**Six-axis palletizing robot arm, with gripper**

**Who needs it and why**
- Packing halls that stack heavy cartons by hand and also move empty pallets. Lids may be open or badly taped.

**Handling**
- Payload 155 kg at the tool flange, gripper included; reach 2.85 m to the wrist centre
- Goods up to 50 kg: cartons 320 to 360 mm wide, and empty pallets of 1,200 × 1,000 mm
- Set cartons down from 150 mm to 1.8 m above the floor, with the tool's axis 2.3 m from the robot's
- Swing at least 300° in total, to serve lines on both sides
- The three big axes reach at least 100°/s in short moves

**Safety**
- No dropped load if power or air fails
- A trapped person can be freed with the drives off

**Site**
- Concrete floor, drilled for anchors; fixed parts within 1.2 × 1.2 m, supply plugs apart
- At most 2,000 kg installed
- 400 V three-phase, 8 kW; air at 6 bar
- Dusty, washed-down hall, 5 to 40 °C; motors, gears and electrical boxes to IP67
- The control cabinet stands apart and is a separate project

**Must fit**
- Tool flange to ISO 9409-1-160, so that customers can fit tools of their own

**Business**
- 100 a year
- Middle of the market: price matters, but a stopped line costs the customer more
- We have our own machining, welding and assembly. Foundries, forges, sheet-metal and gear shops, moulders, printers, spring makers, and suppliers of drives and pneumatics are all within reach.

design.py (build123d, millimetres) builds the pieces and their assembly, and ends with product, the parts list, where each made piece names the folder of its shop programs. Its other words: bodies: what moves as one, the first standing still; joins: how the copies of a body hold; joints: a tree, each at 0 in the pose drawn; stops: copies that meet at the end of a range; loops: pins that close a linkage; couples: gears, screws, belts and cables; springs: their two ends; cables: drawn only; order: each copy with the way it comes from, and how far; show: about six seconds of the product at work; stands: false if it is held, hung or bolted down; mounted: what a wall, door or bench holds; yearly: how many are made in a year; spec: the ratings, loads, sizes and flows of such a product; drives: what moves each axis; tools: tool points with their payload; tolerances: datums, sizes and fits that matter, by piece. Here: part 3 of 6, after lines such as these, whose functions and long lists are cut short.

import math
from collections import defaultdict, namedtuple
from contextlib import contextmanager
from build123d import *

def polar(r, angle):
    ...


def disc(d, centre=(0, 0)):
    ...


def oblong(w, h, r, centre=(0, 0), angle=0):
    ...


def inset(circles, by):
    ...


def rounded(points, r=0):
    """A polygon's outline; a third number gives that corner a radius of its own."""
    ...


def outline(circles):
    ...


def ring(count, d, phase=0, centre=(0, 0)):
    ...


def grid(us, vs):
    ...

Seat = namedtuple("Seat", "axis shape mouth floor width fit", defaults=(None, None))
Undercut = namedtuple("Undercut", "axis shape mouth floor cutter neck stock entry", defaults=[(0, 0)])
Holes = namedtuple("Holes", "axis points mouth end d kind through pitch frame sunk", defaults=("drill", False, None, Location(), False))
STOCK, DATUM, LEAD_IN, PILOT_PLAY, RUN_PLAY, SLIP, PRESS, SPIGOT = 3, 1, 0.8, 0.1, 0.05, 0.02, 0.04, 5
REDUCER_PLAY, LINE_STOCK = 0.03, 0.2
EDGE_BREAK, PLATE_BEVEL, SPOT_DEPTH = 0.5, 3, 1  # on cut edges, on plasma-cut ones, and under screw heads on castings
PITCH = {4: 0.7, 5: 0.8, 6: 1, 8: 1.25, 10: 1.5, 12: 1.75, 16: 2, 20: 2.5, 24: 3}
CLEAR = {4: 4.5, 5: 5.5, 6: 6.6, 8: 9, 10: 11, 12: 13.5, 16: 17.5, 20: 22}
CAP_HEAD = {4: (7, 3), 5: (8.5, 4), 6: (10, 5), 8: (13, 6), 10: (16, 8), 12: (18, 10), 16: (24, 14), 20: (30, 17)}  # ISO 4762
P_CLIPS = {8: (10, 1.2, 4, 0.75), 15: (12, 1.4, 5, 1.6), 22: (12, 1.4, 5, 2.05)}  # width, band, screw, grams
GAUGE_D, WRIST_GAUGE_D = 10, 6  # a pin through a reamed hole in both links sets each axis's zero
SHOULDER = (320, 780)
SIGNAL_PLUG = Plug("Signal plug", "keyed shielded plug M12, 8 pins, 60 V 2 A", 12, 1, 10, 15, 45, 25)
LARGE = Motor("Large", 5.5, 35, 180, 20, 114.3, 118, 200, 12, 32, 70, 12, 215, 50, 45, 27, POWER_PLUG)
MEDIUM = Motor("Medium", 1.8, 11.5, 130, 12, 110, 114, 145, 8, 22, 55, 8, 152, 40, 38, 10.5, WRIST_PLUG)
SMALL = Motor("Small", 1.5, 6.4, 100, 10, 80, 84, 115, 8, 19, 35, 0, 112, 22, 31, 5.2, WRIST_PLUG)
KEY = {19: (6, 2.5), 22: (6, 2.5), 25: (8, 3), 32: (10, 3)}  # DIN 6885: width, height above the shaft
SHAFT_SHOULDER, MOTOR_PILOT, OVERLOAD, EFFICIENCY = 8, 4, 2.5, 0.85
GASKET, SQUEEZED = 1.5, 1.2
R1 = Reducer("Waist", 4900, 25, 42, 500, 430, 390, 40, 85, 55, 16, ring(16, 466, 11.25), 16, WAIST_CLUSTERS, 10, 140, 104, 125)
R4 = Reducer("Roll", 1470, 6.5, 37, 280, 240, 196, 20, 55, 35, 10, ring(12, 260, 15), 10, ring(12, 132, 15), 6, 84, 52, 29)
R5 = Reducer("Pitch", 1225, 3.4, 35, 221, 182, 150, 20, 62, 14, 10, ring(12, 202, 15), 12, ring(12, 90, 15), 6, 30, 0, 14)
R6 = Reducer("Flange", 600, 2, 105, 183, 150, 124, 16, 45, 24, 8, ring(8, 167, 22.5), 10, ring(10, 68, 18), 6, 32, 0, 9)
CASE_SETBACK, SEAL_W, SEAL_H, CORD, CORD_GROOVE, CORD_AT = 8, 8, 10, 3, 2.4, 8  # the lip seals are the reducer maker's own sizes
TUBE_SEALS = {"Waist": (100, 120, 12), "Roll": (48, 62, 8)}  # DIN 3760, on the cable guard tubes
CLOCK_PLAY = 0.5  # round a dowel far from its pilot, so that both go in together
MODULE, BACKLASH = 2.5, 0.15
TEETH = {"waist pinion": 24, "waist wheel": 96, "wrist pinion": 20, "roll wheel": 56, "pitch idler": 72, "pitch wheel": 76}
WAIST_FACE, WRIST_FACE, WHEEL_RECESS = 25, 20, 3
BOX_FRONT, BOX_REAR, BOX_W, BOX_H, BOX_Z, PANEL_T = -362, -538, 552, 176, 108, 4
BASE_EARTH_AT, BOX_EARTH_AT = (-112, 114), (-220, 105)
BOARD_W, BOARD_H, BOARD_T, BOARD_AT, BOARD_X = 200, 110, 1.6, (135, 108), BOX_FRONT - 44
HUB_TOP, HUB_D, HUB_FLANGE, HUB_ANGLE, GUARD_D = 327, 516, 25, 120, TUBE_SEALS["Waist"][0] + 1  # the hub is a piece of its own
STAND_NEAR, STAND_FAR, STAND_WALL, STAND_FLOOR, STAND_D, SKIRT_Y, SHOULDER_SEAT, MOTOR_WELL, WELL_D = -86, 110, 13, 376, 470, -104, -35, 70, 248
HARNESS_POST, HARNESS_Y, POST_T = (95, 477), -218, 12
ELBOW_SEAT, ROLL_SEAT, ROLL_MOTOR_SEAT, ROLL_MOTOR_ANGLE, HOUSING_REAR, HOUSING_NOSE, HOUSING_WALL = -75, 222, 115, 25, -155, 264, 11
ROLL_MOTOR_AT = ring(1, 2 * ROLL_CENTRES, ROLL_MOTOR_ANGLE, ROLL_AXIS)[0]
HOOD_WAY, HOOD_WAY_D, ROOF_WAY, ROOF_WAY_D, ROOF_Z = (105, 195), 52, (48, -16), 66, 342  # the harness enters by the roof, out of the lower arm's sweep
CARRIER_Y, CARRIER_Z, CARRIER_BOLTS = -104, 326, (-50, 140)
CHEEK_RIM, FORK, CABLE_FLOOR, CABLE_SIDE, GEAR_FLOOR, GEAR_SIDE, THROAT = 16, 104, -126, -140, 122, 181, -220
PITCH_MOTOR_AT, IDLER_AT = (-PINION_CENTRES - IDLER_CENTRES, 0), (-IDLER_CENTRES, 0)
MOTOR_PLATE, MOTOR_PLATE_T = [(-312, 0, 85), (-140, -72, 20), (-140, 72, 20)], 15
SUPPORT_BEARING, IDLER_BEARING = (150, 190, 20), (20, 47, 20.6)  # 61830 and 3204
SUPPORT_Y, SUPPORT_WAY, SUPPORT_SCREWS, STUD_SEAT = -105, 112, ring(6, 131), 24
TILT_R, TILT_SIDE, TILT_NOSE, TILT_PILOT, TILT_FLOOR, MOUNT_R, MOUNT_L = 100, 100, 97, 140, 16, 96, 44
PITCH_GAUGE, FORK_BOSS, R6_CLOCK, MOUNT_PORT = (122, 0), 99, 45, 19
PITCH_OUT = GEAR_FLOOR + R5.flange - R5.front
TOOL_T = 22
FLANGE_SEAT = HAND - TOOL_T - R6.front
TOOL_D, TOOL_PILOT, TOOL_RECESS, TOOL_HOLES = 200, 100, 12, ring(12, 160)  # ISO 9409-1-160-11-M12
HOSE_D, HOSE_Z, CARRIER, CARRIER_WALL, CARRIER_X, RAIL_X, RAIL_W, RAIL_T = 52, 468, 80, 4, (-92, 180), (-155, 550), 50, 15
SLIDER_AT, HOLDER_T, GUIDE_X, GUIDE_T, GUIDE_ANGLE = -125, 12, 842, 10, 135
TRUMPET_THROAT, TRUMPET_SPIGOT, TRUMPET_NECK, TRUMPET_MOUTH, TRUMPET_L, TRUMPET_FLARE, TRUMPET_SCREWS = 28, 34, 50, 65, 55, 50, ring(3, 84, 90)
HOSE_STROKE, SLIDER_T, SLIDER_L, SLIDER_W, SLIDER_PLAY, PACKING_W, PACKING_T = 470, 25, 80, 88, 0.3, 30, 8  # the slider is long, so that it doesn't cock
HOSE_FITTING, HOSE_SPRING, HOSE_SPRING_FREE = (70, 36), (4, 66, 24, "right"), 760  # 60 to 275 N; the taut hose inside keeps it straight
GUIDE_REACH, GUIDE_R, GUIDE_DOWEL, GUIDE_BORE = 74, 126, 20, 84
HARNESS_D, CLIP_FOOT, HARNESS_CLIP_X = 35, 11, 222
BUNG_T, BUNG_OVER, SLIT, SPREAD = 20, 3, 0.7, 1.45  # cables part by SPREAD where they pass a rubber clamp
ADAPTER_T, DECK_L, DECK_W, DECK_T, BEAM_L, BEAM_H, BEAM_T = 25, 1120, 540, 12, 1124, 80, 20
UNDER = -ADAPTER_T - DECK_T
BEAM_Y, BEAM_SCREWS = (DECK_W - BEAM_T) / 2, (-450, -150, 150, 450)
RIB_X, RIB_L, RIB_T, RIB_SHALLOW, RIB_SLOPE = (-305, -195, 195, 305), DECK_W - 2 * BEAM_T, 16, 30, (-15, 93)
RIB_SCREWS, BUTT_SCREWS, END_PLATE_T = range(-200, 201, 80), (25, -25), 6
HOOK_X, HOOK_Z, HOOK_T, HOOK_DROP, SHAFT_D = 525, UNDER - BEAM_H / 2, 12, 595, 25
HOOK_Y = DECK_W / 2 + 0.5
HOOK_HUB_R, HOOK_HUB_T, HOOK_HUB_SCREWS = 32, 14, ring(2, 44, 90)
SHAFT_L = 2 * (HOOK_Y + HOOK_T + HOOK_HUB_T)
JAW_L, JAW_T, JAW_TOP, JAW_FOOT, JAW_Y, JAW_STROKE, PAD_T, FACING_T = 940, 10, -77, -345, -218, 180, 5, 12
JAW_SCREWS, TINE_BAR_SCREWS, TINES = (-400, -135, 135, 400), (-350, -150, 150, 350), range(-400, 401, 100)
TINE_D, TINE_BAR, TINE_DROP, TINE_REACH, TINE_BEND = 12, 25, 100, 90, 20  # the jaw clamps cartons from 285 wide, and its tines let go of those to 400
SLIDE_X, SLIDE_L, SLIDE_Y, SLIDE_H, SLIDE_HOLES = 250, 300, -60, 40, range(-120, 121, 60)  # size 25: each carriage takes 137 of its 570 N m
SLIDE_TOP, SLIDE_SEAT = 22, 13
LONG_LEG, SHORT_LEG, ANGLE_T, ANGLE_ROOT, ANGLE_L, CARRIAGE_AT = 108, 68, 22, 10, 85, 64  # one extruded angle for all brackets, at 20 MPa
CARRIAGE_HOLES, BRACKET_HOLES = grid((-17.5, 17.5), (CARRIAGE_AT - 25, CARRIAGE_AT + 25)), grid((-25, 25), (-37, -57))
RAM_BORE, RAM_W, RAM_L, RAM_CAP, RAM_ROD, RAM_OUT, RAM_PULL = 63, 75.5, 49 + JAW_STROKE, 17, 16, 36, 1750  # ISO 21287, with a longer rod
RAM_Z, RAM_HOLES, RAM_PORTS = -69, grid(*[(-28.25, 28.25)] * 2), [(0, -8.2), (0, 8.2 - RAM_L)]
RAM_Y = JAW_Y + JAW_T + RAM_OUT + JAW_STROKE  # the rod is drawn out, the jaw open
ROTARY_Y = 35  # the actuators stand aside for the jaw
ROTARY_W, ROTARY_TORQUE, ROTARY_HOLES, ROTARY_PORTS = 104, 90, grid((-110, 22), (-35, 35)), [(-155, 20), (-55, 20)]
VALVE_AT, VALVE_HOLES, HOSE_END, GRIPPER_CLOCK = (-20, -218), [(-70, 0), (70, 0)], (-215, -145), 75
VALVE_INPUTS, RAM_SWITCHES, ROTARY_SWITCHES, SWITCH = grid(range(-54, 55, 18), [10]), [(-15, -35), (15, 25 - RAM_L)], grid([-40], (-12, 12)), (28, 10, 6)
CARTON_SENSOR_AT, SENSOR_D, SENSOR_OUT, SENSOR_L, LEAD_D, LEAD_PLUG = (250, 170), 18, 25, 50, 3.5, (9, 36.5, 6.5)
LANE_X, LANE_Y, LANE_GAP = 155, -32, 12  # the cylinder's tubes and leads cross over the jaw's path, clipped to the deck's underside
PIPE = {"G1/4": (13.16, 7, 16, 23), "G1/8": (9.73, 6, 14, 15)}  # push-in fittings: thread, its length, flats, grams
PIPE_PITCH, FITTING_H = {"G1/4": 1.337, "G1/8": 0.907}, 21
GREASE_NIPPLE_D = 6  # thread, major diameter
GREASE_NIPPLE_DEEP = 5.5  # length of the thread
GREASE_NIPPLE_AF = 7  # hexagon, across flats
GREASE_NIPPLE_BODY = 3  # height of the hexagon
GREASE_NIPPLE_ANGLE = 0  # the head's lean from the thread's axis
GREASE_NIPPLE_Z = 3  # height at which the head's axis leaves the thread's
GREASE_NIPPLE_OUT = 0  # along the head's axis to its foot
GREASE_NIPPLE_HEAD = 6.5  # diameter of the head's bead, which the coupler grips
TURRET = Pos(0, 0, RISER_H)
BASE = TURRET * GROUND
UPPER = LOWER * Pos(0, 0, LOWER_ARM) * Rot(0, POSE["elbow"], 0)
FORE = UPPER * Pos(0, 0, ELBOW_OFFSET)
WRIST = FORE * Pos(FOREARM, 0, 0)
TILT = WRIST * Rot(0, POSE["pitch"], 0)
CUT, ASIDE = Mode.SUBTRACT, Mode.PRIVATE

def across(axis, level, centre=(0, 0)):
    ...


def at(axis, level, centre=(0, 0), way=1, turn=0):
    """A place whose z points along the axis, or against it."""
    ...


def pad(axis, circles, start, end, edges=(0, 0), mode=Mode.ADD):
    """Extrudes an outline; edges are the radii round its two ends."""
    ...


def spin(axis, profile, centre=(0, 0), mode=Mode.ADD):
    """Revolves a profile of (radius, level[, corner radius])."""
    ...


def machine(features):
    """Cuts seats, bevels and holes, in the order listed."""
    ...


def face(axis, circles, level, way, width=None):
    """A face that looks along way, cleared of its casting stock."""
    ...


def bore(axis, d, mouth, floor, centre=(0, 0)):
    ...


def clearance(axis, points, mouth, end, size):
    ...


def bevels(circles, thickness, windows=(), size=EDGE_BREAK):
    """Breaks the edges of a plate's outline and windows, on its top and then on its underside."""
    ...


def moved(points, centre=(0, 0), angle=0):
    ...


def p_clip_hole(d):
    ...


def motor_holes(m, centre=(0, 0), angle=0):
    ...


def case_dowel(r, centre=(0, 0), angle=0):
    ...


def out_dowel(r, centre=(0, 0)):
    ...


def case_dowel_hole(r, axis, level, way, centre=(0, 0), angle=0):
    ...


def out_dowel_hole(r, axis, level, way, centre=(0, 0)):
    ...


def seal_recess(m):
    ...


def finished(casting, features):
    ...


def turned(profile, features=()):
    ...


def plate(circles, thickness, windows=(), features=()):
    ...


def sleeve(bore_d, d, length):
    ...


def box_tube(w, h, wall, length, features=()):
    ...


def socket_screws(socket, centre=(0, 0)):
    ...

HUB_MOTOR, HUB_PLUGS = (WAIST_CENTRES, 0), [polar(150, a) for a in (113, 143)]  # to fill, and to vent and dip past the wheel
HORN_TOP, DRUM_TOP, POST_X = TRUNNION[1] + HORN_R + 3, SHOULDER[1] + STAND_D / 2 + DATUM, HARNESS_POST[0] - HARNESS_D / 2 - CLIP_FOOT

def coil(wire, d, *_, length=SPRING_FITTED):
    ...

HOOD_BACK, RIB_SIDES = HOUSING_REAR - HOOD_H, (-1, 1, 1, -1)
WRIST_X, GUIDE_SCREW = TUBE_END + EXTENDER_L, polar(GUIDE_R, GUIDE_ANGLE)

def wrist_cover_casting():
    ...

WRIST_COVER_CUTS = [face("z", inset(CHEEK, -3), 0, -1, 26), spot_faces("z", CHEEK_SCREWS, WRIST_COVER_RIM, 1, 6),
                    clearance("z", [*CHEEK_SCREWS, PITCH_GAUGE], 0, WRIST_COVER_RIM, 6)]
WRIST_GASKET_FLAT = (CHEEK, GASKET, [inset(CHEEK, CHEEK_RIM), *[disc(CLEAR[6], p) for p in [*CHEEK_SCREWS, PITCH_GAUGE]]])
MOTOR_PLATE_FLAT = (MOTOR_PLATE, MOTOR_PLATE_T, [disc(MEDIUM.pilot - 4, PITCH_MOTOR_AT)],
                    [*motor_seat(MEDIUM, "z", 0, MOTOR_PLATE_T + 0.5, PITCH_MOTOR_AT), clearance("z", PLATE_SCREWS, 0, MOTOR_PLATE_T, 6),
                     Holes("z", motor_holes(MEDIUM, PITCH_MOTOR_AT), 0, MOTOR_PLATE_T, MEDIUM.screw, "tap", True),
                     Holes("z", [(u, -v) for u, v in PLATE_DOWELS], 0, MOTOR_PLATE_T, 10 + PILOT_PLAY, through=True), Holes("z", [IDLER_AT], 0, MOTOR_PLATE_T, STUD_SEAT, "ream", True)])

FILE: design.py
PITCH_GEARS = GEAR_FLOOR + MEDIUM.reach + 2  # outer side of the teeth
STUD_TOP = PITCH_GEARS - GEAR_FLOOR - MOTOR_PLATE_T
STUD_SHOULDER = STUD_TOP - IDLER_BEARING[2]
STUD_FOOT, STUD_R = (STUD_SEAT + 1.5 * PRESS) / 2, (IDLER_BEARING[0] + PRESS / 4) / 2
IDLER_STUD = [(0, -14), (STUD_FOOT - 0.8, -14), (STUD_FOOT, -12.5), (STUD_FOOT, 0), (21, 0), (21, 14), (13.5, 14), (13.5, STUD_SHOULDER), (STUD_R, STUD_SHOULDER),
              (STUD_R, STUD_TOP - 1.5), (STUD_R - 0.8, STUD_TOP - 0.5), (0, STUD_TOP - 0.5)]
IDLER_STUD_CUTS = [clearance("z", [(0, 0)], STUD_TOP - 0.5, -14, 8)]


def make_wrist_cover():
    return finished(wrist_cover_casting(), WRIST_COVER_CUTS)


def make_wrist_gasket():
    return plate(*WRIST_GASKET_FLAT)


def make_motor_plate():
    return plate(*MOTOR_PLATE_FLAT)


def make_idler_stud():
    return turned(IDLER_STUD, IDLER_STUD_CUTS)


def tilt_housing_casting():
    with BuildPart() as tilt:
        pad("y", disc(2 * TILT_R), 2 - TILT_SIDE, PITCH_OUT + 2, (14, 10))
        spin("x", [(0, 20), (84, 20), (MOUNT_R, 62, 20), (MOUNT_R, TILT_NOSE + STOCK), (0, TILT_NOSE + STOCK)])
        pad("y", disc(190), PITCH_OUT + SPIGOT, 120, mode=CUT)
        pad("y", disc(166), -TILT_SIDE - STOCK, PITCH_OUT + SPIGOT + STOCK)
        pad("y", [(0, 0, 89), (55, -48, 22), (55, 48, 22)], -68, PITCH_OUT - TILT_FLOOR - STOCK, (8, 5), CUT)
        pad("x", disc(TILT_PILOT - 2 * STOCK), 60, 120, mode=CUT)
        pad("y", disc(SUPPORT_WAY - 2 * STOCK), -60, -120, mode=CUT)
        pad("y", disc(R5.bore - 2 * STOCK), PITCH_OUT + STOCK, 120, mode=CUT)
    return tilt.part


TILT_HOUSING_CUTS = [
    face("x", disc(198), TILT_NOSE, 1, 36),
    bore("x", TILT_PILOT, TILT_NOSE, TILT_NOSE - 12),
    face("y", disc(172), -TILT_SIDE, -1, 36),
    bore("y", SUPPORT_WAY, -TILT_SIDE, -67),
    Holes("y", R5.out_holes, PITCH_OUT - TILT_FLOOR - STOCK, PITCH_OUT - TILT_FLOOR, 20, "spot"),  # seats of the reducer's screws
    face("y", disc(172), PITCH_OUT + SPIGOT, 1, 22),
    Seat("y", disc(R5.bore), PITCH_OUT + SPIGOT, PITCH_OUT, None, "bore"),
    clearance("y", R5.out_holes, PITCH_OUT, PITCH_OUT - TILT_FLOOR, R5.out_screw),
    Holes("y", SUPPORT_SCREWS, -TILT_SIDE, 19 - TILT_SIDE, 8, "tap"),
    out_dowel_hole(R5, "y", PITCH_OUT, -1)._replace(end=PITCH_OUT - TILT_FLOOR, through=True),  # dry at both ends
    case_dowel_hole(R6, "x", TILT_NOSE, -1, angle=R6_CLOCK),
    Holes("x", R6.case_holes, TILT_NOSE, TILT_NOSE - 20, R6.case_screw, "tap")]
SUPPORT_R, SUPPORT_PILOT = (SUPPORT_BEARING[0] + PRESS / 2) / 2, (SUPPORT_WAY - CLOCK_PLAY) / 2  # its bearing centres the hub before the screws are tightened
SUPPORT_L = SUPPORT_BEARING[2] - SUPPORT_Y - TILT_SIDE
SUPPORT_HUB = [(45, -SPIGOT), (SUPPORT_PILOT - 1, -SPIGOT), (SUPPORT_PILOT, 1 - SPIGOT), (SUPPORT_PILOT, 0), (SUPPORT_R - 1, 0), (SUPPORT_R, 2),
               (SUPPORT_R, SUPPORT_L), (SUPPORT_R + 4, SUPPORT_L), (SUPPORT_R + 4, SUPPORT_L + 4), (48, SUPPORT_L + 4), (45, SUPPORT_L + 1)]
SUPPORT_HUB_CUTS = [clearance("z", SUPPORT_SCREWS, SUPPORT_L + 4, 0, 8)]
MOUNT_STEP, MOUNT_PILOT = MOUNT_L + TILT_NOSE - FLANGE_SEAT, (TILT_PILOT - PILOT_PLAY) / 2
MOTOR_MOUNT = [(seal_recess(SMALL) / 2, 0), (MOUNT_PILOT - 1, 0), (MOUNT_PILOT, 1), (MOUNT_PILOT, MOUNT_STEP), (MOUNT_R, MOUNT_STEP), (MOUNT_R, MOUNT_L - 2), (MOUNT_R - 2, MOUNT_L),
               (R6.pilot / 2 + 1, MOUNT_L), (R6.pilot / 2, MOUNT_L - 2), (R6.pilot / 2, 13), (SMALL.pilot / 2, 13), (SMALL.pilot / 2, SQUEEZED + LEAD_IN),
               (SMALL.pilot / 2 + LEAD_IN, SQUEEZED), (seal_recess(SMALL) / 2, SQUEEZED)]
MOTOR_MOUNT_CUTS = [clearance("z", R6.case_holes, MOUNT_L, MOUNT_STEP, R6.case_screw), Holes("z", motor_holes(SMALL), 0, 13, SMALL.screw, "tap", True),
                    Holes("z", case_dowel(R6, angle=R6_CLOCK + 180), MOUNT_L, MOUNT_STEP, R6.dowel + 2 * PILOT_PLAY, through=True),
                    *[Holes("y", [(0, MOUNT_PORT)], s * MOUNT_R, s * (R6.pilot / 2 - 1), 10, "tap", True, 1) for s in (-1, 1)],  # to fill and drain
                    Holes("x", [(0, PITCH_GAUGE[0] - FLANGE_SEAT + MOUNT_L)], MOUNT_R, MOUNT_R - 10, WRIST_GAUGE_D, "ream")]
FLANGE_GAUGE = case_dowel(R6)  # on the gripper; it meets the open end of the reducer's dowel hole with the flange at -45 degrees
TOOL_FLANGE = [(18, 0), (R6.bore / 2, 0), (R6.bore / 2, 1 - SPIGOT), (R6.bore / 2 + 1, -SPIGOT), (TOOL_D / 2 - 1, -SPIGOT), (TOOL_D / 2, 1 - SPIGOT),
               (TOOL_D / 2, TOOL_T - 1), (TOOL_D / 2 - 1, TOOL_T), (TOOL_PILOT / 2 + 1, TOOL_T), (TOOL_PILOT / 2, TOOL_T - 1),
               (TOOL_PILOT / 2, TOOL_T - TOOL_RECESS), (18, TOOL_T - TOOL_RECESS)]
TOOL_FLANGE_CUTS = [clearance("z", R6.out_holes, TOOL_T - TOOL_RECESS, 0, R6.out_screw), Holes("z", TOOL_HOLES[1:], TOOL_T, -SPIGOT, 12, "tap", True),
                    Holes("z", TOOL_HOLES[:1], TOOL_T, TOOL_T - 14, 12, "ream"), out_dowel_hole(R6, "z", 0, 1),
                    Holes("z", moved(FLANGE_GAUGE, angle=GRIPPER_CLOCK), TOOL_T, -SPIGOT, WRIST_GAUGE_D, "ream", True)]


def make_tilt_housing():
    return finished(tilt_housing_casting(), TILT_HOUSING_CUTS)


def make_support_hub():
    return turned(SUPPORT_HUB, SUPPORT_HUB_CUTS)


def make_motor_mount():
    return turned(MOTOR_MOUNT, MOTOR_MOUNT_CUTS)


def make_tool_flange():
    return turned(TOOL_FLANGE, TOOL_FLANGE_CUTS)


# ---------------------------------------------------------------- gears: the teeth lie from z = -face to 0, one of them on +x
Gear = namedtuple("Gear", "teeth face blank bore keyed cuts")


def tip_radius(teeth):
    return MODULE * (teeth + 2) / 2


def pinion_sizes(teeth, face_w, m):
    r, hub, foot = m.shaft / 2, MODULE * (teeth - 2.5) / 2 - 1, SHAFT_SHOULDER - m.reach - 2
    return Gear(teeth, face_w, [(r, 0), (r, foot), (hub, foot), (hub, -face_w), (tip_radius(teeth), -face_w), (tip_radius(teeth), 0)], (m.shaft, foot, 0), True, [])


def centre_wheel_sizes(teeth, face_w, r):
    floor = WHEEL_RECESS - face_w
    blank = [(r.hollow / 2, 0), (r.hollow / 2, floor), (r.shaft / 2, floor), (r.shaft / 2, -face_w), (tip_radius(teeth), -face_w), (tip_radius(teeth), 0)]
    return Gear(teeth, face_w, blank, (r.shaft, -face_w, floor), False, [clearance("z", wheel_screws(r), 0, floor, 6)])


def wheel_screws(r):
    return ring(6, (r.shaft + r.hollow) / 2)


WAIST_PINION = pinion_sizes(TEETH["waist pinion"], WAIST_FACE, LARGE)
WRIST_PINION = pinion_sizes(TEETH["wrist pinion"], WRIST_FACE, MEDIUM)
WAIST_WHEEL = centre_wheel_sizes(TEETH["waist wheel"], WAIST_FACE, R1)
ROLL_WHEEL = centre_wheel_sizes(TEETH["roll wheel"], WRIST_FACE, R4)
WHEEL_TIP, IDLER_TIP, IDLER_R, IDLER_W = tip_radius(TEETH["pitch wheel"]), tip_radius(TEETH["pitch idler"]), (IDLER_BEARING[1] - PRESS / 2) / 2, IDLER_BEARING[2]
PITCH_WHEEL = Gear(TEETH["pitch wheel"], WRIST_FACE, [(MEDIUM.shaft / 2, 0), (MEDIUM.shaft / 2, -WRIST_FACE), (WHEEL_TIP, -WRIST_FACE), (WHEEL_TIP, 0)],
                   (MEDIUM.shaft, -WRIST_FACE, 0), True, [])
PITCH_IDLER = Gear(TEETH["pitch idler"], WRIST_FACE, [(IDLER_R, 0), (IDLER_R, -IDLER_W), (20.5, -IDLER_W), (20.5, -25), (35, -25), (35, -WRIST_FACE),
                                                      (IDLER_TIP, -WRIST_FACE), (IDLER_TIP, 0)], (2 * IDLER_R, -IDLER_W, 0), False, [])


def involute_teeth(teeth):
    pitch, alpha = MODULE * teeth / 2, math.radians(20)
    base, root, tip = pitch * math.cos(alpha), pitch - 1.25 * MODULE, tip_radius(teeth)
    unwound = lambda r: math.tan(a := math.acos(min(base / r, 1))) - a
    half = lambda r: math.degrees((math.pi * MODULE - BACKLASH) / (4 * pitch) + unwound(pitch) - unwound(r))
    low, edges = max(base, root), []
    for k in range(teeth):
        spot = lambda r, side, n=k: polar(r, 360 * n / teeth + side * half(r))
        for side in (-1, 1):
            edges.append(Edge.make_three_point_arc(*(spot(r, side) for r in (low, 0.55 * low + 0.45 * tip, tip))))
            if low > root:
                edges.append(Edge.make_line(spot(root, side), spot(low, side)))
        edges += [Edge.make_line(spot(tip, -1), spot(tip, 1)), Edge.make_line(spot(root, 1), spot(root, -1, k + 1))]
    return Face(Wire(edges))


def key_slot(d, start, end, play=0.0, mode=Mode.ADD):
    w, high = KEY[d]
    reach = d / 2 + high + play
    pad("z", oblong(reach, w if mode == CUT else w - SLIP, 0, (reach / 2, 0)), start, end, mode=mode)


def gear(g):
    with BuildPart() as wheel:
        spin("z", [(min(r, tip_radius(g.teeth) - 2.25 * MODULE - 0.5), z) for r, z in g.blank])
        extrude(involute_teeth(g.teeth) - outline(disc(2 * tip_radius(g.teeth) - 6 * MODULE)), g.face, dir=(0, 0, -1))
        if g.keyed:
            key_slot(*g.bore, 0.3, CUT)
        machine(g.cuts)
    return wheel.part


def make_waist_pinion():
    return gear(WAIST_PINION)


def make_wrist_pinion():
    return gear(WRIST_PINION)


def make_waist_wheel():
    return gear(WAIST_WHEEL)


def make_roll_wheel():
    return gear(ROLL_WHEEL)


def make_pitch_wheel():
    return gear(PITCH_WHEEL)


def make_pitch_idler():
    return gear(PITCH_IDLER)

# ---------------------------------------------------------------- hose package
RAIL_Z = CARRIER_Z + CARRIER + PACKING_T
CLAMP_FOOT, CLAMP_SCREWS = RAIL_Z + RAIL_T - HOSE_Z, (-16, 16)
CARRIER_L = CARRIER_X[1] - CARRIER_X[0]
SLIDER_X = (SLIDER_AT - SLIDER_T / 2, SLIDER_AT + SLIDER_T / 2)
SLIDER_STOPS = grid((SLIDER_X[0] - CAP_HEAD[6][0] / 2, SLIDER_X[0] + SLIDER_L + HOSE_STROKE + CAP_HEAD[6][0] / 2), [RAIL_T / 2])  # screw heads in the rail's edges
HOSE_SPRING_X = (SLIDER_X[1] + HOSE_FITTING[1], RAIL_X[1])
HOSE_CARRIER_CUTS = [clearance("y", [(0, x - CARRIER_X[0]) for x in CARRIER_BOLTS], CARRIER / 2, -CARRIER / 2, 8)]
RAIL_SCREWS = [*[(x, 8) for x in CARRIER_BOLTS], (HARNESS_CLIP_X, 6)]  # sunk, for the slider to pass
HOSE_RAIL = oblong(RAIL_X[1] - RAIL_X[0], RAIL_W, 0, (sum(RAIL_X) / 2, 0))
HOSE_RAIL_FLAT = (HOSE_RAIL, RAIL_T, [],
                  [*bevels(HOSE_RAIL, RAIL_T),
                   *[cut for x, d in RAIL_SCREWS for cut in (Seat("z", disc(2 * d - 1, (x, 0)), RAIL_T, RAIL_T - d - 0.5), clearance("z", [(x, 0)], 0, RAIL_T - d, d))],
                   Holes("x", grid(CLAMP_SCREWS, [RAIL_T / 2]), RAIL_X[1], RAIL_X[1] - 17, 6, "tap"),
                   *[Holes("y", SLIDER_STOPS, s * RAIL_W / 2, s * (RAIL_W / 2 - 14), 6, "tap") for s in (-1, 1)]])
RAIL_PACKING_FLAT = (oblong(CARRIER_L, PACKING_W, 4, (sum(CARRIER_X) / 2, 0)), PACKING_T, [disc(CLEAR[8], (x, 0)) for x in CARRIER_BOLTS])
HOLDER_SCREWS, HOLDER_FOOT = grid(CLAMP_SCREWS, [CLAMP_FOOT - RAIL_T / 2]), CLAMP_FOOT - RAIL_T + 2
GUIDE_HOLDER_FLAT = ([(0, 0, TRUMPET_NECK + 2), (-21, HOLDER_FOOT, 6), (21, HOLDER_FOOT, 6)], HOLDER_T, [disc(2 * TRUMPET_SPIGOT + 0.5)],
                     [*[Seat("z", disc(11, p), HOLDER_T, HOLDER_T - 6.5) for p in HOLDER_SCREWS], clearance("z", HOLDER_SCREWS + TRUMPET_SCREWS, 0, HOLDER_T, 6)])
HOSE_GUIDE = [(TRUMPET_THROAT + 1.5, 0), (TRUMPET_SPIGOT, 0), (TRUMPET_SPIGOT, HOLDER_T), (TRUMPET_NECK, HOLDER_T), (TRUMPET_NECK, 36), (TRUMPET_MOUTH, TRUMPET_L - 8),
              (TRUMPET_MOUTH, TRUMPET_L - 2), (TRUMPET_MOUTH - 2, TRUMPET_L), (TRUMPET_MOUTH - 3, TRUMPET_L), (TRUMPET_THROAT, TRUMPET_L - 12, TRUMPET_FLARE), (TRUMPET_THROAT, 5)]
HOSE_GUIDE_CUTS = [Holes("z", TRUMPET_SCREWS, HOLDER_T, HOLDER_T + 20, 6, "tap")]
SLOT_TOP, SLOT_LIP, SLIDER_FOOT = CLAMP_FOOT + SLIDER_PLAY, CLAMP_FOOT - RAIL_T - SLIDER_PLAY, CLAMP_FOOT - RAIL_T - 6
SLIDER = rounded([(s * SLIDER_W / 2, *corner) for s in (1, -1) for corner in [(SLIDER_FOOT, 5), (SLIDER_W / 2, 40)][::s]])
SLIDER_BLANK = (SLIDER_W + 2, SLIDER_W / 2 - SLIDER_FOOT + 2, 0, (0, (SLIDER_W / 2 + SLIDER_FOOT) / 2))
HOSE_SLIDER_CUTS = [Seat("z", inset(SLIDER, -22), SLIDER_L, SLIDER_L / 2 - 1, 22), Seat("z", disc(HOSE_FITTING[0] + 2), SLIDER_L, SLIDER_T),
                    Seat("z", inset(SLIDER, -22), 0, SLIDER_L / 2, 22), Seat("z", disc(50.5), 0, SLIDER_T + 1),
                    Seat("y", oblong(PACKING_W + 4, SLIDER_L + 30, 11, (0, SLIDER_L / 2)), SLIDER_FOOT, SLOT_TOP),
                    Undercut("y", oblong(RAIL_W + 2 * SLIDER_PLAY, SLIDER_L + 100, 23, (0, SLIDER_L / 2)), SLOT_LIP, SLOT_TOP, 45, 20, 0, (0, -27))]
GUIDE_FLAT = ([(-GUIDE_DOWEL, 0, 10), (GUIDE_REACH, 0, GUIDE_BORE / 2 + 8)], GUIDE_T, [disc(GUIDE_BORE - 4, (GUIDE_REACH, 0))],
              [bore("z", GUIDE_BORE, GUIDE_T, -0.5, (GUIDE_REACH, 0)), clearance("z", [(0, 0)], GUIDE_T, 0, 8),
               Holes("z", [(-GUIDE_DOWEL, 0)], GUIDE_T, 0, 6 + PILOT_PLAY, through=True)])
BUSH_FIT, BUSH_WAY = GUIDE_BORE / 2 + PRESS, HOSE_D / 2 + 8
BUSH_BEAD = 0.4  # pressed through the guide with the bush, it springs out behind and holds against the hose's drag, also in the cold
HOSE_BUSH = [(BUSH_WAY + 4, -4), (BUSH_FIT - 0.5, -4), (BUSH_FIT + BUSH_BEAD, -1.5), (BUSH_FIT + BUSH_BEAD, -1), (BUSH_FIT, 0),
             (BUSH_FIT, GUIDE_T), (BUSH_FIT + 3, GUIDE_T), (BUSH_FIT + 3, GUIDE_T + 4),
             (BUSH_WAY + 4, GUIDE_T + 4), (BUSH_WAY, GUIDE_T - 3), (BUSH_WAY, 3)]  # flared both ways, for the hose passes aslant
SPACER = (10, 16, CARRIER - 2 * CARRIER_WALL)


def make_hose_carrier():
    return box_tube(CARRIER, CARRIER, CARRIER_WALL, CARRIER_L, HOSE_CARRIER_CUTS)


def make_carrier_spacer():
    return sleeve(*SPACER)


def make_hose_rail():
    return plate(*HOSE_RAIL_FLAT)


def make_hose_guide():
    return turned(HOSE_GUIDE, HOSE_GUIDE_CUTS)


def make_guide_holder():
    return plate(*GUIDE_HOLDER_FLAT)


def make_rail_packing():
    return plate(*RAIL_PACKING_FLAT)


def make_hose_slider():
    return plate(oblong(*SLIDER_BLANK), SLIDER_L, features=HOSE_SLIDER_CUTS)


def make_hose_spring():
    return coil(*HOSE_SPRING, length=HOSE_SPRING_X[1] - HOSE_SPRING_X[0])


def make_hose_bush():
    return turned(HOSE_BUSH)


def make_cable_guide():
    return plate(*GUIDE_FLAT)


# ---------------------------------------------------------------- gripper
GRIPPER_DOWEL, ADAPTER_PILOT = moved(TOOL_HOLES[:1], angle=GRIPPER_CLOCK), (TOOL_PILOT - PILOT_PLAY - RUN_PLAY) / 2
GRIPPER_BOLTS = [p for p in moved(TOOL_HOLES, angle=GRIPPER_CLOCK) if abs(p[0]) > ANGLE_L / 2]  # those that a key reaches past the cylinder
ADAPTER = [(44, -ADAPTER_T), (TOOL_D / 2 - 1, -ADAPTER_T), (TOOL_D / 2, 1 - ADAPTER_T), (TOOL_D / 2, -1), (TOOL_D / 2 - 1, 0), (ADAPTER_PILOT, 0),
           (ADAPTER_PILOT, SPIGOT), (ADAPTER_PILOT - 1, SPIGOT + 1), (44, SPIGOT + 1)]
ADAPTER_CUTS = [clearance("z", GRIPPER_BOLTS, -ADAPTER_T, 0, 12), Holes("z", GRIPPER_DOWEL, -ADAPTER_T, 0, 12, "ream", True),
                clearance("z", FLANGE_GAUGE, -ADAPTER_T, 0, WRIST_GAUGE_D)]
RAM_FOOT = [(u, v) for v in (11, 37) for u in (-16, 16)]  # at the heel, which the pull would lift; their heads lie in the adapter's bore
ROTARY_SCREWS = [p for turn in (0, 180) for p in moved(moved(ROTARY_HOLES, (HOOK_X, 0)), (0, ROTARY_Y), turn)]
SLIDE_SCREWS = grid((-SLIDE_X, SLIDE_X), [SLIDE_Y + v for v in SLIDE_HOLES])
DECK_SCREWS, RAM_SCREWS = grid(BEAM_SCREWS, (-BEAM_Y, BEAM_Y)), moved(RAM_FOOT, (0, RAM_Y), 180)
LANE_CLIPS = [at("z", UNDER, (x, LANE_Y), -1, turn) for x, turn in ((LANE_GAP / 2 - LANE_X, 0), (-LANE_GAP / 2 - LANE_X, 180), (LANE_X, 0))]
LEAD_CLIPS = [at("z", -ADAPTER_T, p, turn=turn) for p, turn in (((-115, -132), -90), ((-270, -10), 180), ((115, -132), -90), ((270, -10), 0))]
CLIP_SCREWS = [tuple((place * Pos(*p_clip_hole(8)[0])).position)[:2] for place in LANE_CLIPS + LEAD_CLIPS]
DECK = oblong(DECK_L, DECK_W, 10)
DECK_WINDOWS = ([oblong(70, 160, 20, p) for p in grid((-360, 360), (-110, 110))] + [oblong(70, 130, 20, p) for p in grid((-475, 475), (-145, 145))]
                + [oblong(54, h, 20, (x, y)) for x in (-LANE_X, LANE_X) for y, h in ((-85, 74), (80, 180))])
DECK_FLAT = (DECK, DECK_T, [*DECK_WINDOWS, disc(SENSOR_D + 0.5, CARTON_SENSOR_AT)],
             [*bevels(DECK, DECK_T, DECK_WINDOWS),
              clearance("z", GRIPPER_BOLTS, DECK_T, 0, 12), Holes("z", GRIPPER_DOWEL, DECK_T, 0, 12, "ream", True), clearance("z", [HOSE_END, *FLANGE_GAUGE], DECK_T, 0, 6),
              clearance("z", DECK_SCREWS + ROTARY_SCREWS + RAM_SCREWS + grid(RIB_X, RIB_SCREWS), DECK_T, 0, 8), Holes("z", SLIDE_SCREWS, DECK_T, 0, 6, "tap", True),
              Holes("z", moved(VALVE_HOLES, VALVE_AT), DECK_T, 0, 5, "tap", True), Holes("z", CLIP_SCREWS, DECK_T, 0, 4, "tap", True)])
BEAM = oblong(BEAM_L, BEAM_H, 0)
BEAM_CUTS = [*bevels(BEAM, BEAM_T),
             *[bore("z", 28, BEAM_T, -0.5, (x, 0)) for x in (-HOOK_X, HOOK_X)], Holes("y", grid(BEAM_SCREWS, [BEAM_T / 2]), BEAM_H / 2, BEAM_H / 2 - 21, 8, "tap"),
             *[Holes("x", grid(BUTT_SCREWS, [BEAM_T / 2]), s * BEAM_L / 2, s * (BEAM_L / 2 - 21), 8, "tap") for s in (-1, 1)]]
SIDE_BEAM_CUTS = [*BEAM_CUTS, clearance("z", grid(JAW_SCREWS, [0]) + grid(RIB_X, BUTT_SCREWS), BEAM_T, 0, 8)]
FRONT_BEAM_CUTS = [*BEAM_CUTS, clearance("z", grid(RIB_X, BUTT_SCREWS[:1]), BEAM_T, 0, 8)]
RIB_EDGE = BEAM_H / 2 - RIB_SHALLOW
CROSS_RIB_CUTS = [Seat("z", rounded([(-DECK_W / 2, RIB_EDGE), (RIB_SLOPE[0], RIB_EDGE, 30), (RIB_SLOPE[1], -BEAM_H), (-DECK_W / 2, -BEAM_H)], 11), RIB_T, -0.5),
                  *[Seat("z", oblong(24, BEAM_H + 30, 11, (s * (RIB_L / 2 + 12), 0)), RIB_T, -0.5) for s in (-1, 1)],  # ends milled square
                  Holes("y", grid(RIB_SCREWS, [RIB_T / 2]), BEAM_H / 2, BEAM_H / 2 - 19, 8, "tap"),
                  *[Holes("x", grid(rows, [RIB_T / 2]), s * RIB_L / 2, s * (RIB_L / 2 - 21), 8, "tap") for s, rows in ((-1, BUTT_SCREWS[:1]), (1, BUTT_SCREWS))]]
END_PLATE_SCREWS = grid((-BEAM_Y, BEAM_Y), BUTT_SCREWS)
END_PLATE = (oblong(DECK_W - 2, BEAM_H - 2, 4), END_PLATE_T, [disc(36, (u, 0)) for u in range(-180, 181, 120)])
END_PLATE_FLAT = (*END_PLATE, [*bevels(*END_PLATE), clearance("z", END_PLATE_SCREWS, END_PLATE_T, 0, 8)])
FIXED_JAW_FLAT = (oblong(JAW_L, 360, 10, (0, -222)), JAW_T, [],
                  [Holes("z", grid(JAW_SCREWS, [HOOK_Z]), JAW_T, 0, 8, "tap", True), clearance("z", moved(grid(RIB_X, BUTT_SCREWS), (0, HOOK_Z)), JAW_T, 0, 8)])
JAW_PAD_FLAT = (oblong(JAW_L - 4, 280, 10, (0, -260)), PAD_T)
JAW_BOLTS = [p for x in (-SLIDE_X, SLIDE_X) for p in moved(BRACKET_HOLES, (x, UNDER - SLIDE_H))]
TINE_Z = JAW_FOOT + TINE_BAR / 2
JAW_HOLES = [disc(36, (107 * k, -160)) for k in (-4, -3, -1, 1, 3, 4)], [disc(36, (107 * (k + 0.5), -258)) for k in range(-4, 4)]
JAW_FACING_FLAT = (oblong(JAW_L - 4, 160, 10, (0, JAW_FOOT + 82)), FACING_T, JAW_HOLES[1])  # it ends below the brackets
MOVING_JAW_FLAT = (oblong(JAW_L, JAW_TOP - JAW_FOOT, 10, (0, (JAW_TOP + JAW_FOOT) / 2)), JAW_T, JAW_HOLES[0] + JAW_HOLES[1],
                   [clearance("z", JAW_BOLTS, JAW_T, 0, 8), clearance("z", [(0, UNDER + RAM_Z)], JAW_T, 0, 12),
                    Holes("z", grid(TINE_BAR_SCREWS, [TINE_Z]), JAW_T, 0, 8, "tap", True)])
TINE_BAR_L = 860
TINE_BAR_CUTS = [Holes("z", grid(TINES, [0]), TINE_BAR / 2, -TINE_BAR / 2, TINE_D + 0.1, through=True),
                 clearance("y", grid(TINE_BAR_SCREWS, [0]), -TINE_BAR / 2, TINE_BAR / 2, 8)]
HOOK = rounded([(34, 34, 26), (-34, 34, 26), (-34, -60, 60), (-18, -HOOK_DROP, 5), (-70, -HOOK_DROP, 3), (-70, -HOOK_DROP - 10, 4),
                (18, -HOOK_DROP - 26, 14), (34, -60, 60)])
HOOK_WINDOWS = [disc(18, (0, -v)) for v in (90, 160, 230, 300)]
HOOK_FLAT = (HOOK, HOOK_T, HOOK_WINDOWS,
             [*bevels(HOOK, HOOK_T, HOOK_WINDOWS), Holes("x", [(0, HOOK_T / 2)], 34, -34, 6, "ream", True), Holes("z", [(0, 0)], HOOK_T, 0, SHAFT_D, "ream", True),
              Holes("z", HOOK_HUB_SCREWS, HOOK_T, 0, 6, "tap", True)])
HOOK_HUB_BORE = (SHAFT_D + RUN_PLAY) / 2  # the hub lengthens the hook's seat on its shaft
HOOK_HUB = [(HOOK_HUB_BORE, 1), (HOOK_HUB_BORE + 1, 0), (HOOK_HUB_R, 0), (HOOK_HUB_R, HOOK_HUB_T - 2), (HOOK_HUB_R - 2, HOOK_HUB_T), (HOOK_HUB_BORE, HOOK_HUB_T)]
HOOK_HUB_CUTS = [clearance("z", HOOK_HUB_SCREWS, HOOK_HUB_T, 0, 6)]
HOOK_KEY, KEY_SEAT = oblong(50, KEY[SHAFT_D][0], 3.9, angle=90), SHAFT_D / 2 - 4
HOOK_SHAFT_CUTS = [Seat("x", [(u, v + ROTARY_Y, r) for u, v, r in HOOK_KEY], SHAFT_D / 2, KEY_SEAT),
                   Holes("x", [(0, s * (HOOK_Y + HOOK_T / 2)) for s in (-1, 1)], SHAFT_D / 2, -SHAFT_D / 2, 6, "ream", True)]
JAW_ANGLE, RAM_ANGLE = (rounded([(0, 0), (0, -leg), (ANGLE_T, -leg), (ANGLE_T, -ANGLE_T, ANGLE_ROOT), (foot, -ANGLE_T), (foot, 0)], 1)
                        for foot, leg in ((LONG_LEG, SHORT_LEG), (SHORT_LEG, LONG_LEG)))
JAW_BRACKET_CUTS = [clearance("z", CARRIAGE_HOLES, 0, -ANGLE_T, 6), Holes("y", BRACKET_HOLES, 0, ANGLE_T, 8, "tap", True)]
RAM_BRACKET_CUTS = [clearance("y", [(0, RAM_Z)], 0, ANGLE_T, 20), clearance("y", moved(RAM_HOLES, (0, RAM_Z)), 0, ANGLE_T, 8),
                    Holes("z", RAM_FOOT[:2], 0, -20, 8, "tap"), Holes("z", RAM_FOOT[2:], 0, -ANGLE_T, 8, "tap", True)]


def make_gripper_adapter():
    return turned(ADAPTER, ADAPTER_CUTS)


def make_gripper_deck():
    return plate(*DECK_FLAT)


def make_side_beam():
    return plate(BEAM, BEAM_T, features=SIDE_BEAM_CUTS)


def make_front_beam():
    return plate(BEAM, BEAM_T, features=FRONT_BEAM_CUTS)


def make_cross_rib():
    return plate(oblong(RIB_L + 2 * DATUM, BEAM_H, 0), RIB_T, features=CROSS_RIB_CUTS)


def make_end_plate():
    return plate(*END_PLATE_FLAT)


def make_hook_hub():
    return turned(HOOK_HUB, HOOK_HUB_CUTS)


def make_fixed_jaw():
    return plate(*FIXED_JAW_FLAT)


def make_jaw_pad():
    return plate(*JAW_PAD_FLAT)


def make_jaw_facing():
    return plate(*JAW_FACING_FLAT)


def make_moving_jaw():
    return plate(*MOVING_JAW_FLAT)


def make_pallet_hook():
    return plate(*HOOK_FLAT)


def make_tine_bar():
    with BuildPart() as bar:
        Box(TINE_BAR_L, TINE_BAR, TINE_BAR)
        chamfer(bar.edges(), EDGE_BREAK)
        machine(TINE_BAR_CUTS)
    return bar.part


def make_tine():
    with BuildPart() as tine:
        with BuildLine(Plane.YZ):
            FilletPolyline((0, 0), (0, -TINE_DROP), (TINE_REACH, -TINE_DROP), radius=TINE_BEND)
        with BuildSketch():
            Circle(TINE_D / 2)
        sweep()
    return tine.part


def make_hook_shaft():
    with BuildPart() as shaft:
        Cylinder(SHAFT_D / 2, SHAFT_L)
        machine(HOOK_SHAFT_CUTS)
    return shaft.part


def angle_bracket(section, features):
    with BuildPart() as bracket:
        pad("x", section, -ANGLE_L / 2, ANGLE_L / 2)
        machine(features)
    return bracket.part


def make_jaw_bracket():
    return angle_bracket(JAW_ANGLE, JAW_BRACKET_CUTS)


def make_cylinder_bracket():
    return angle_bracket(RAM_ANGLE, RAM_BRACKET_CUTS)


# ---------------------------------------------------------------- bought parts, modelled simply
def hexagon(flats):
    return rounded(ring(6, flats / math.cos(math.pi / 6)))


def bores(axis, points, start, end, d):
    return Holes(axis, points, start, end, d, through=True)


def threads(axis, points, start, end, d, pitch=None, male=False):
    return [{"male": male, "d": d, "pitch": pitch or PITCH[d], "from": across(axis, start, p).origin, "to": across(axis, end, p).origin} for p in points]


def stud(start, end, d, pitch=None):
    return threads("z", [(0, 0)], start, end, d, pitch, True)


def headed(d, length, head, high, socket):
    with BuildPart() as screw:
        spin("z", [(0, -length), (d / 2, -length), (d / 2, 0), (head / 2, 0), (head / 2, high), (0, high)])
        pad("z", hexagon(socket), high, high - 0.55 * d, mode=CUT)
    return screw.part


def taper_plug(d, length, socket):
    with BuildPart() as plug:
        pad("z", disc(d), 0, -length)
        pad("z", hexagon(socket), 0, -length / 2, mode=CUT)
    return plug.part


def hex_headed(d, length, flats, high, hole=0):
    with BuildPart() as bolt:
        pad("z", hexagon(flats), 0, high)
        if length:
            pad("z", disc(d), 0, -length)
        if hole:
            pad("z", disc(hole), high, -length, mode=CUT)
    return bolt.part


def make_grease_nipple_nipple():
    lean = math.radians(GREASE_NIPPLE_ANGLE)
    along = (math.sin(lean), 0, math.cos(lean))
    with BuildPart() as nipple:
        Cylinder(GREASE_NIPPLE_D / 2, GREASE_NIPPLE_DEEP, align=(Align.CENTER, Align.CENTER, Align.MAX))
        chamfer(nipple.edges().group_by(Axis.Z)[0], 0.6)
        with BuildSketch():
            RegularPolygon(GREASE_NIPPLE_AF / 2, 6, major_radius=False, rotation=30)  # a flat faces +x
        extrude(amount=GREASE_NIPPLE_BODY)
        with BuildSketch(Plane(origin=(0, 0, GREASE_NIPPLE_Z), x_dir=(along[2], 0, -along[0]), z_dir=(0, -1, 0))):  # half the head
            f = GREASE_NIPPLE_OUT
            Polygon((0, 0), (3, 0), (3, f), (2.45, f + 1.4), (2.45, f + 2.8), (GREASE_NIPPLE_HEAD / 2, f + 3.8), (GREASE_NIPPLE_HEAD / 2, f + 4.9), (1.6, f + 7.5), (0, f + 7.5), align=None)
        revolve(axis=Axis((0, 0, GREASE_NIPPLE_Z), along))
        with Locations(Plane(origin=(0, 0, GREASE_NIPPLE_Z), x_dir=(along[2], 0, -along[0]), z_dir=along).offset(GREASE_NIPPLE_OUT + 7.5)):
            Cylinder(1, 1, mode=Mode.SUBTRACT)
            with Locations((0, 0, -0.9)):
                Sphere(0.9)  # the ball that closes it
        with Locations((0, 0, -GREASE_NIPPLE_DEEP)):
            Cylinder(1.25, GREASE_NIPPLE_DEEP + GREASE_NIPPLE_Z, align=(Align.CENTER, Align.CENTER, Align.MIN), mode=Mode.SUBTRACT)
    return nipple.part


def dowel(d, length):
    return turned([(0, 0), (d / 2 - 1, 0), (d / 2, 1), (d / 2, length - 1), (d / 2 - 1, length), (0, length)])


def race(r, start, end, high):
    """The line between two rings that turn on each other, with the ridge of their rolling elements."""
    a, b = start + (end - start) / 4, end - (end - start) / 4
    return [(r, start), (r, a), (r + high, a), (r + high, b), (r, b), (r, end)]


def around(line):
    """The same line, with running clearance."""
    return [(r + RUN_PLAY, z + RUN_PLAY * way) for (r, z), way in zip(line, (0, -1, -1, 1, 1, 0))]


def bearing_rings(d, outside, w):
    line = race(0.35 * d + 0.15 * outside, 0, w, (outside - d) / 5)
    return turned([*line, (d / 2, w), (d / 2, 0)]), turned([*around(line), (outside / 2, w), (outside / 2, 0)])


def motor_body(m):
    return rounded(ring(8, 1.03 * m.square, 22.5), m.square / 8)


def sockets(m):
    """The places of a motor's power and signal plugs, on a flat of its body."""
    flat, tail = round(0.476 * m.square + 0.5), 14 - m.stator
    return [(m.plug, at("x", flat, (0, tail + m.plug.d / 2 + 16))), (SIGNAL_PLUG, at("x", flat, (0, tail)))]


def motor_stator(m):
    with BuildPart() as stator:
        pad("z", oblong(m.square, m.square, 0.16 * m.square), 0, -m.flange)
        pad("z", motor_body(m), -m.flange, -m.stator)
        pad("z", disc(m.pilot - SLIP), 0, MOTOR_PILOT)
        for plug, place in sockets(m):
            pad("x", disc(plug.thread, (0, place.position.Z)), 0.4 * m.square, place.position.X + plug.socket)
        pad("z", disc(0.6 * m.square), -m.flange, 10 - m.stator, mode=CUT)
        machine([bores("z", [(0, 0)], MOTOR_PILOT, -m.stator, m.shaft + 6 + 2 * RUN_PLAY), clearance("z", motor_holes(m), 0, -m.flange, m.screw)])
    return stator.part


def motor_rotor(m):
    r, magnets, tail, shoulder = (m.shaft - SLIP) / 2, 0.3 * m.square - 0.8, -m.stator - m.brake - 15, SHAFT_SHOULDER if m.tip else MOTOR_PILOT
    with BuildPart() as rotor:
        spin("z", [(0, m.reach), (r - 1, m.reach), (r, m.reach - 1), (r, shoulder), (r + 3, shoulder), (r + 3, -m.flange - 0.2), (magnets, -m.flange - 0.2),
                   (magnets, 10.2 - m.stator), (r + 3, 10.2 - m.stator), (r + 3, tail), (0, tail)])
        key_slot(m.shaft, SHAFT_SHOULDER + 6, m.reach - 4)
        if m.tip:
            machine([bores("z", [(0, 0)], m.reach, m.reach - 25, m.tip)])
    return rotor.part


def motor_brake(m):
    with BuildPart() as brake:
        pad("z", motor_body(m), -m.stator, -m.stator - m.brake, (0, 4))
        machine([bores("z", [(0, 0)], -m.stator, -m.stator - m.brake, m.shaft + 6.4)])
    return brake.part


def motor_encoder(m):
    top, r = -m.stator - m.brake, 0.3 * m.square
    with BuildPart() as encoder:
        pad("z", oblong(2 * r, 2 * r, r / 2), top, top - m.encoder, (0, 3))
        machine([bores("z", [(0, 0)], top, top - 17, m.shaft + 6.4)])
    return encoder.part


def output_radius(r):
    return (r.bore - (REDUCER_PLAY if r is R5 else PILOT_PLAY)) / 2


def reducer_race(r):
    return race(output_radius(r), -r.rear, r.front - CASE_SETBACK - SEAL_H, 6)


def input_race(r):
    return race((r.shaft - PILOT_PLAY) / 2, -r.rear, r.front - 20, 4)


def reducer_case(r):
    p, top, seal = (r.pilot - (PILOT_PLAY if r.hollow else REDUCER_PLAY)) / 2, r.front - CASE_SETBACK, r.bore / 2 + SEAL_W
    with BuildPart() as case:
        spin("z", [*around(reducer_race(r)), (seal, top - SEAL_H), (seal, top), (p - 1, top), (p, top - 1), (p, r.flange), (r.d / 2, r.flange),
                   (r.d / 2, 0), (p, 0), (p, 1 - r.rear), (p - 1, -r.rear)])
        machine([Seat("z", disc(r.pilot), cord_level(r) + 2, cord_level(r) - 2, CORD_GROOVE), clearance("z", r.case_holes, r.flange, 0, r.case_screw),
                 bores("z", case_dowel(r), r.flange, 0, r.dowel + (PILOT_PLAY if r is R6 else CLOCK_PLAY))])
    return case.part


def cord_level(r):
    return r.flange + CORD_AT if r is R5 else -CORD_AT


def reducer_carrier(r):
    inside, eye = around(input_race(r)), r.shaft / 2 + 1 if r is R1 else r.hollow / 2
    profile = [*reducer_race(r)[:-1], (output_radius(r), r.front), (eye, r.front), (eye, r.front - 19), (inside[-1][0], r.front - 19), *inside[-2::-1]]
    seal = [bores("z", [(0, 0)], r.front, r.front - TUBE_SEALS["Roll"][2], TUBE_SEALS["Roll"][1])] * (r is R4)
    return turned(profile, [bores("z", r.out_holes, r.front, r.front - 2 * r.out_screw, r.out_screw), bores("z", out_dowel(r), r.front, r.front - 10, r.dowel), *seal])


def reducer_input(r, end, m=None):
    """The input gear's shank ends at end: as a sleeve for a centre wheel, bored for the motor m, or as a keyed stub."""
    line = input_race(r)
    with BuildPart() as shank:
        low, high = min(end, line[0][1]), max(end, line[-1][1])
        spin("z", [(line[0][0], low), *line[1:-1], (line[0][0], high), (r.hollow / 2, high), (r.hollow / 2, low)])
        if r.hollow:
            machine([bores("z", wheel_screws(r), end, end - math.copysign(16, end), 6)])
        elif m:
            machine([bores("z", [(0, 0)], end, end + m.reach, m.shaft)])
            key_slot(m.shaft, end, end + m.reach, 0.3, CUT)
        else:
            pad("z", disc(MEDIUM.shaft - SLIP), end, end - WRIST_FACE + 1)
            key_slot(MEDIUM.shaft, end, end - WRIST_FACE + 2)
            machine([bores("z", [(0, 0)], end - WRIST_FACE + 1, end + 1, 8)])
    return shank.part


def lip_seal(d, outside, w, grip=0.2):
    r, o = d / 2, outside / 2
    return turned([(r, w), (r - grip, 2), (r + 1.5, 1), (r + 2, w - 2), (o - 2, w - 2), (o - 2, 0), (o, 0), (o, w)])


def o_ring(d, cord=CORD):
    with BuildPart() as seal:
        Torus((d + cord) / 2, cord / 2)
    return seal.part


def flanged_socket(socket):
    d, flange = socket
    with BuildPart() as shell:
        pad("z", oblong(flange, flange, 5), 0, 4)
        pad("z", disc(d), 4, 34)
        pad("z", disc(d - 10), 0, -22)
        pad("z", disc(d - 8), 34, 14, mode=CUT)
        pad("z", oblong(4, 6, 0, (0, d / 2 - 4)), 14, 32)  # key
        machine([clearance("z", socket_screws(socket), 4, 0, 4)])
    return shell.part


def slide_section(play):
    return rounded([(s * (u + play), v) for s in (1, -1) for u, v in [(11.5, 0), (11.5, 7), (8.3, 10), (8.3, 14), (11.5, 17), (11.5, SLIDE_TOP + play)][::s]])


def slide_rail():
    with BuildPart() as rail:
        pad("y", slide_section(0), -SLIDE_L / 2, SLIDE_L / 2)
        machine([bores("z", grid([0], SLIDE_HOLES), SLIDE_TOP, SLIDE_SEAT, 11), bores("z", grid([0], SLIDE_HOLES), SLIDE_SEAT, 0, 7)])
    return rail.part


def slide_carriage():
    with BuildPart() as carriage:
        pad("z", oblong(48, 104.6, 2, (0, CARRIAGE_AT)), 5.5, SLIDE_H)
        pad("y", slide_section(RUN_PLAY), 0, 2 * CARRIAGE_AT, mode=CUT)
        machine([bores("z", CARRIAGE_HOLES, SLIDE_H, SLIDE_H - 8, 6)])
    return carriage.part


def cylinder_body():
    with BuildPart() as body:
        pad("z", oblong(RAM_W, RAM_W, 7), 0, -RAM_L)
        machine([bores("z", [(0, 0)], -RAM_CAP, RAM_CAP - RAM_L, RAM_BORE), bores("z", [(0, 0)], 0, -RAM_CAP, RAM_ROD + 0.2), bores("z", RAM_HOLES, 0, -16, 8),
                 bores("x", RAM_PORTS, -RAM_W / 2, 8 - RAM_W / 2, PIPE["G1/8"][0]), bores("x", RAM_SWITCHES, RAM_W / 2, RAM_W / 2 - 7.5, 4)])
    return body.part


def cylinder_rod():
    back, front, r = RAM_CAP - RAM_L + 0.1, -RAM_CAP - JAW_STROKE - 0.1, RAM_ROD / 2
    return turned([(0, back), (RAM_BORE / 2 - 0.1, back), (RAM_BORE / 2 - 0.1, front), (r, front), (r, RAM_OUT), (6, RAM_OUT), (6, RAM_OUT + 22), (0, RAM_OUT + 22)])


def air_fitting(size):
    d, length, flats, _ = PIPE[size]
    with BuildPart() as fitting:
        add(hex_headed(d, length, flats, 6))
        pad("z", disc(13.8), 0, FITTING_H)
        machine([bores("z", [(0, 0)], FITTING_H, 2.5, 8), bores("z", [(0, 0)], 2.5, -length, 6)])
    return fitting.part


ROTARY_SIDE, ROTARY_END = ROTARY_W / 2, -170
ROTARY_RACE = race(21, -ROTARY_SIDE, ROTARY_SIDE, 5)


def rotary_body():
    with BuildPart() as body:
        pad("z", oblong(205, 108, 3, (ROTARY_END + 102.5, BEAM_H / 2 - 54)), -ROTARY_SIDE, ROTARY_SIDE)
        spin("z", [*around(ROTARY_RACE), (0, ROTARY_SIDE), (0, -ROTARY_SIDE)], mode=CUT)
        machine([bores("y", ROTARY_HOLES, BEAM_H / 2, BEAM_H / 2 - 16, 8), bores("z", ROTARY_PORTS, ROTARY_SIDE, ROTARY_SIDE - 10, PIPE["G1/4"][0]),
                 bores("x", ROTARY_SWITCHES, ROTARY_END, ROTARY_END + 7.5, 4)])
    return body.part


def rotary_pinion():
    with BuildPart() as pinion:
        spin("z", [*ROTARY_RACE, (SHAFT_D / 2, ROTARY_SIDE), (SHAFT_D / 2, -ROTARY_SIDE)])
        key_slot(SHAFT_D, -ROTARY_SIDE, ROTARY_SIDE, 0.3, CUT)
    return pinion.part


def pipe_clip(d):
    middle = (0, d / 2 + CLIP_FOOT)
    with BuildPart() as band:
        pad("z", disc(16), 0, CLIP_FOOT)
        pad("x", disc(d + 8, middle), -10, 10)
        machine([bores("x", [middle], -10, 10, d), bores("z", [(0, 0)], 0, 10.5, 6)])
    return band.part


def hose_fitting():
    r, length = HOSE_FITTING[0] / 2, HOSE_FITTING[1]
    return turned([(21, -SLIDER_T - 10), (25, -SLIDER_T - 10), (25, 0), (r, 0), (r, length, 1), (HOSE_D / 2, length), (HOSE_D / 2, 5), (21, 5)])


def push_button():
    return turned([(0, -26), (7, -26), (7, -15), (8, -15), (8, 0), (9, 0), (9, 2, 0.8), (6.1, 2), (6.1, 1), (6, 1), (6, 2.3), (0, 2.3)])


def ring_terminal():
    with BuildPart() as terminal:
        pad("z", [(0, 0, 5), (9, 0, 2.5)], 0, 1.7)
        pad("x", disc(5.5, (0, 2.8)), 8, 18)
        machine([bores("z", [(0, 0)], 0, 1.7, 6.4), bores("x", [(0, 2.8)], 18, 10, 3.8)])
    return terminal.part


def valve_terminal():
    with BuildPart() as terminal:
        pad("z", oblong(160, 56, 3), 0, 20)
        for u in (-40, 0, 40):
            pad("z", oblong(34, 52, 3, (u, 0)), 20, 48, (0, 2))
        machine([clearance("z", VALVE_HOLES, 20, 0, 5), bores("y", VALVE_INPUTS, 28, 20, 8)])
    return terminal.part


def position_switch():
    """Its lead leaves toward -x."""
    return plate(oblong(*SWITCH[:2], 1.5), SWITCH[2], features=[clearance("z", [(0, 0)], SWITCH[2], 0, 4)])


def lead_plug():
    d, length, thread = LEAD_PLUG
    return turned([(0, -thread), (4, -thread), (4, 0), (5, 0), (5, 7), (d / 2, 7), (d / 2, length - 12), (3, length), (0, length)])


def p_clip(d):
    """What it holds runs along y."""
    wide, band, screw, _ = P_CLIPS[d]
    middle, end = (0, d / 2 + band), p_clip_hole(d)[0][0] + wide / 2
    with BuildPart() as loop:
        pad("y", disc(d + 2 * band, middle), -wide / 2, wide / 2)
        pad("z", oblong(end + 1, wide, 0, (end / 2 - 0.5, 0)), 0, 2 * band)
        machine([bores("y", [middle], -wide / 2, wide / 2, d), clearance("z", p_clip_hole(d), 2 * band, 0, screw)])
    return loop.part


# ---------------------------------------------------------------- cables
HUB, PANEL_X = TURRET * Rot(0, 0, HUB_ANGLE), BOX_REAR - SQUEEZED - PANEL_T
BOARD, EARTHS = BASE * at("x", BOARD_X, BOARD_AT, -1), [BASE * at("x", BOX_FRONT, BASE_EARTH_AT, -1), BASE * at("x", BOARD_X, BOX_EARTH_AT, -1)]
WAIST_MOTOR, SHOULDER_MOTOR = HUB * at("z", HUB_TOP, HUB_MOTOR, -1, 90), TURRET * at("y", MOTOR_WELL, SHOULDER, -1, 180)
ELBOW_MOTOR, ROLL_MOTOR = UPPER * at("y", MOTOR_WELL, way=-1, turn=180), UPPER * at("x", ROLL_MOTOR_SEAT, ROLL_MOTOR_AT, turn=ROLL_MOTOR_ANGLE + 180)

PITCH_MOTOR, FLANGE_MOTOR = WRIST * at("y", GEAR_FLOOR, PITCH_MOTOR_AT, turn=180), TILT * at("x", FLANGE_SEAT - MOUNT_L, turn=180)
# Rubber clamps, with a hole and a slit for each cable, so that they go round the finished harness once it is pulled in
WAIST_CLAMP = ("turret", TURRET * Pos(0, 0, HUB_TOP - BUNG_T / 2))
ELBOW_CLAMP, WRIST_CLAMP = ("upper arm", UPPER * at("z", ROOF_Z - BUNG_T / 2, ROOF_WAY, -1)), ("forearm", FORE * at("x", WRIST_X - 50))
HOOD_CLAMP = ("upper arm", UPPER * at("x", HOOD_BACK - SQUEEZED + BUNG_T / 2, HOOD_WAY, -1))
# Clips hold the harness on both sides of shoulder and elbow; it runs along their x
TURRET_CLIP, RAIL_CLIP = TURRET * at("x", POST_X, (HARNESS_Y, HARNESS_POST[1]), turn=180), UPPER * at("z", RAIL_Z, (HARNESS_CLIP_X, CARRIER_Y), -1, -90)
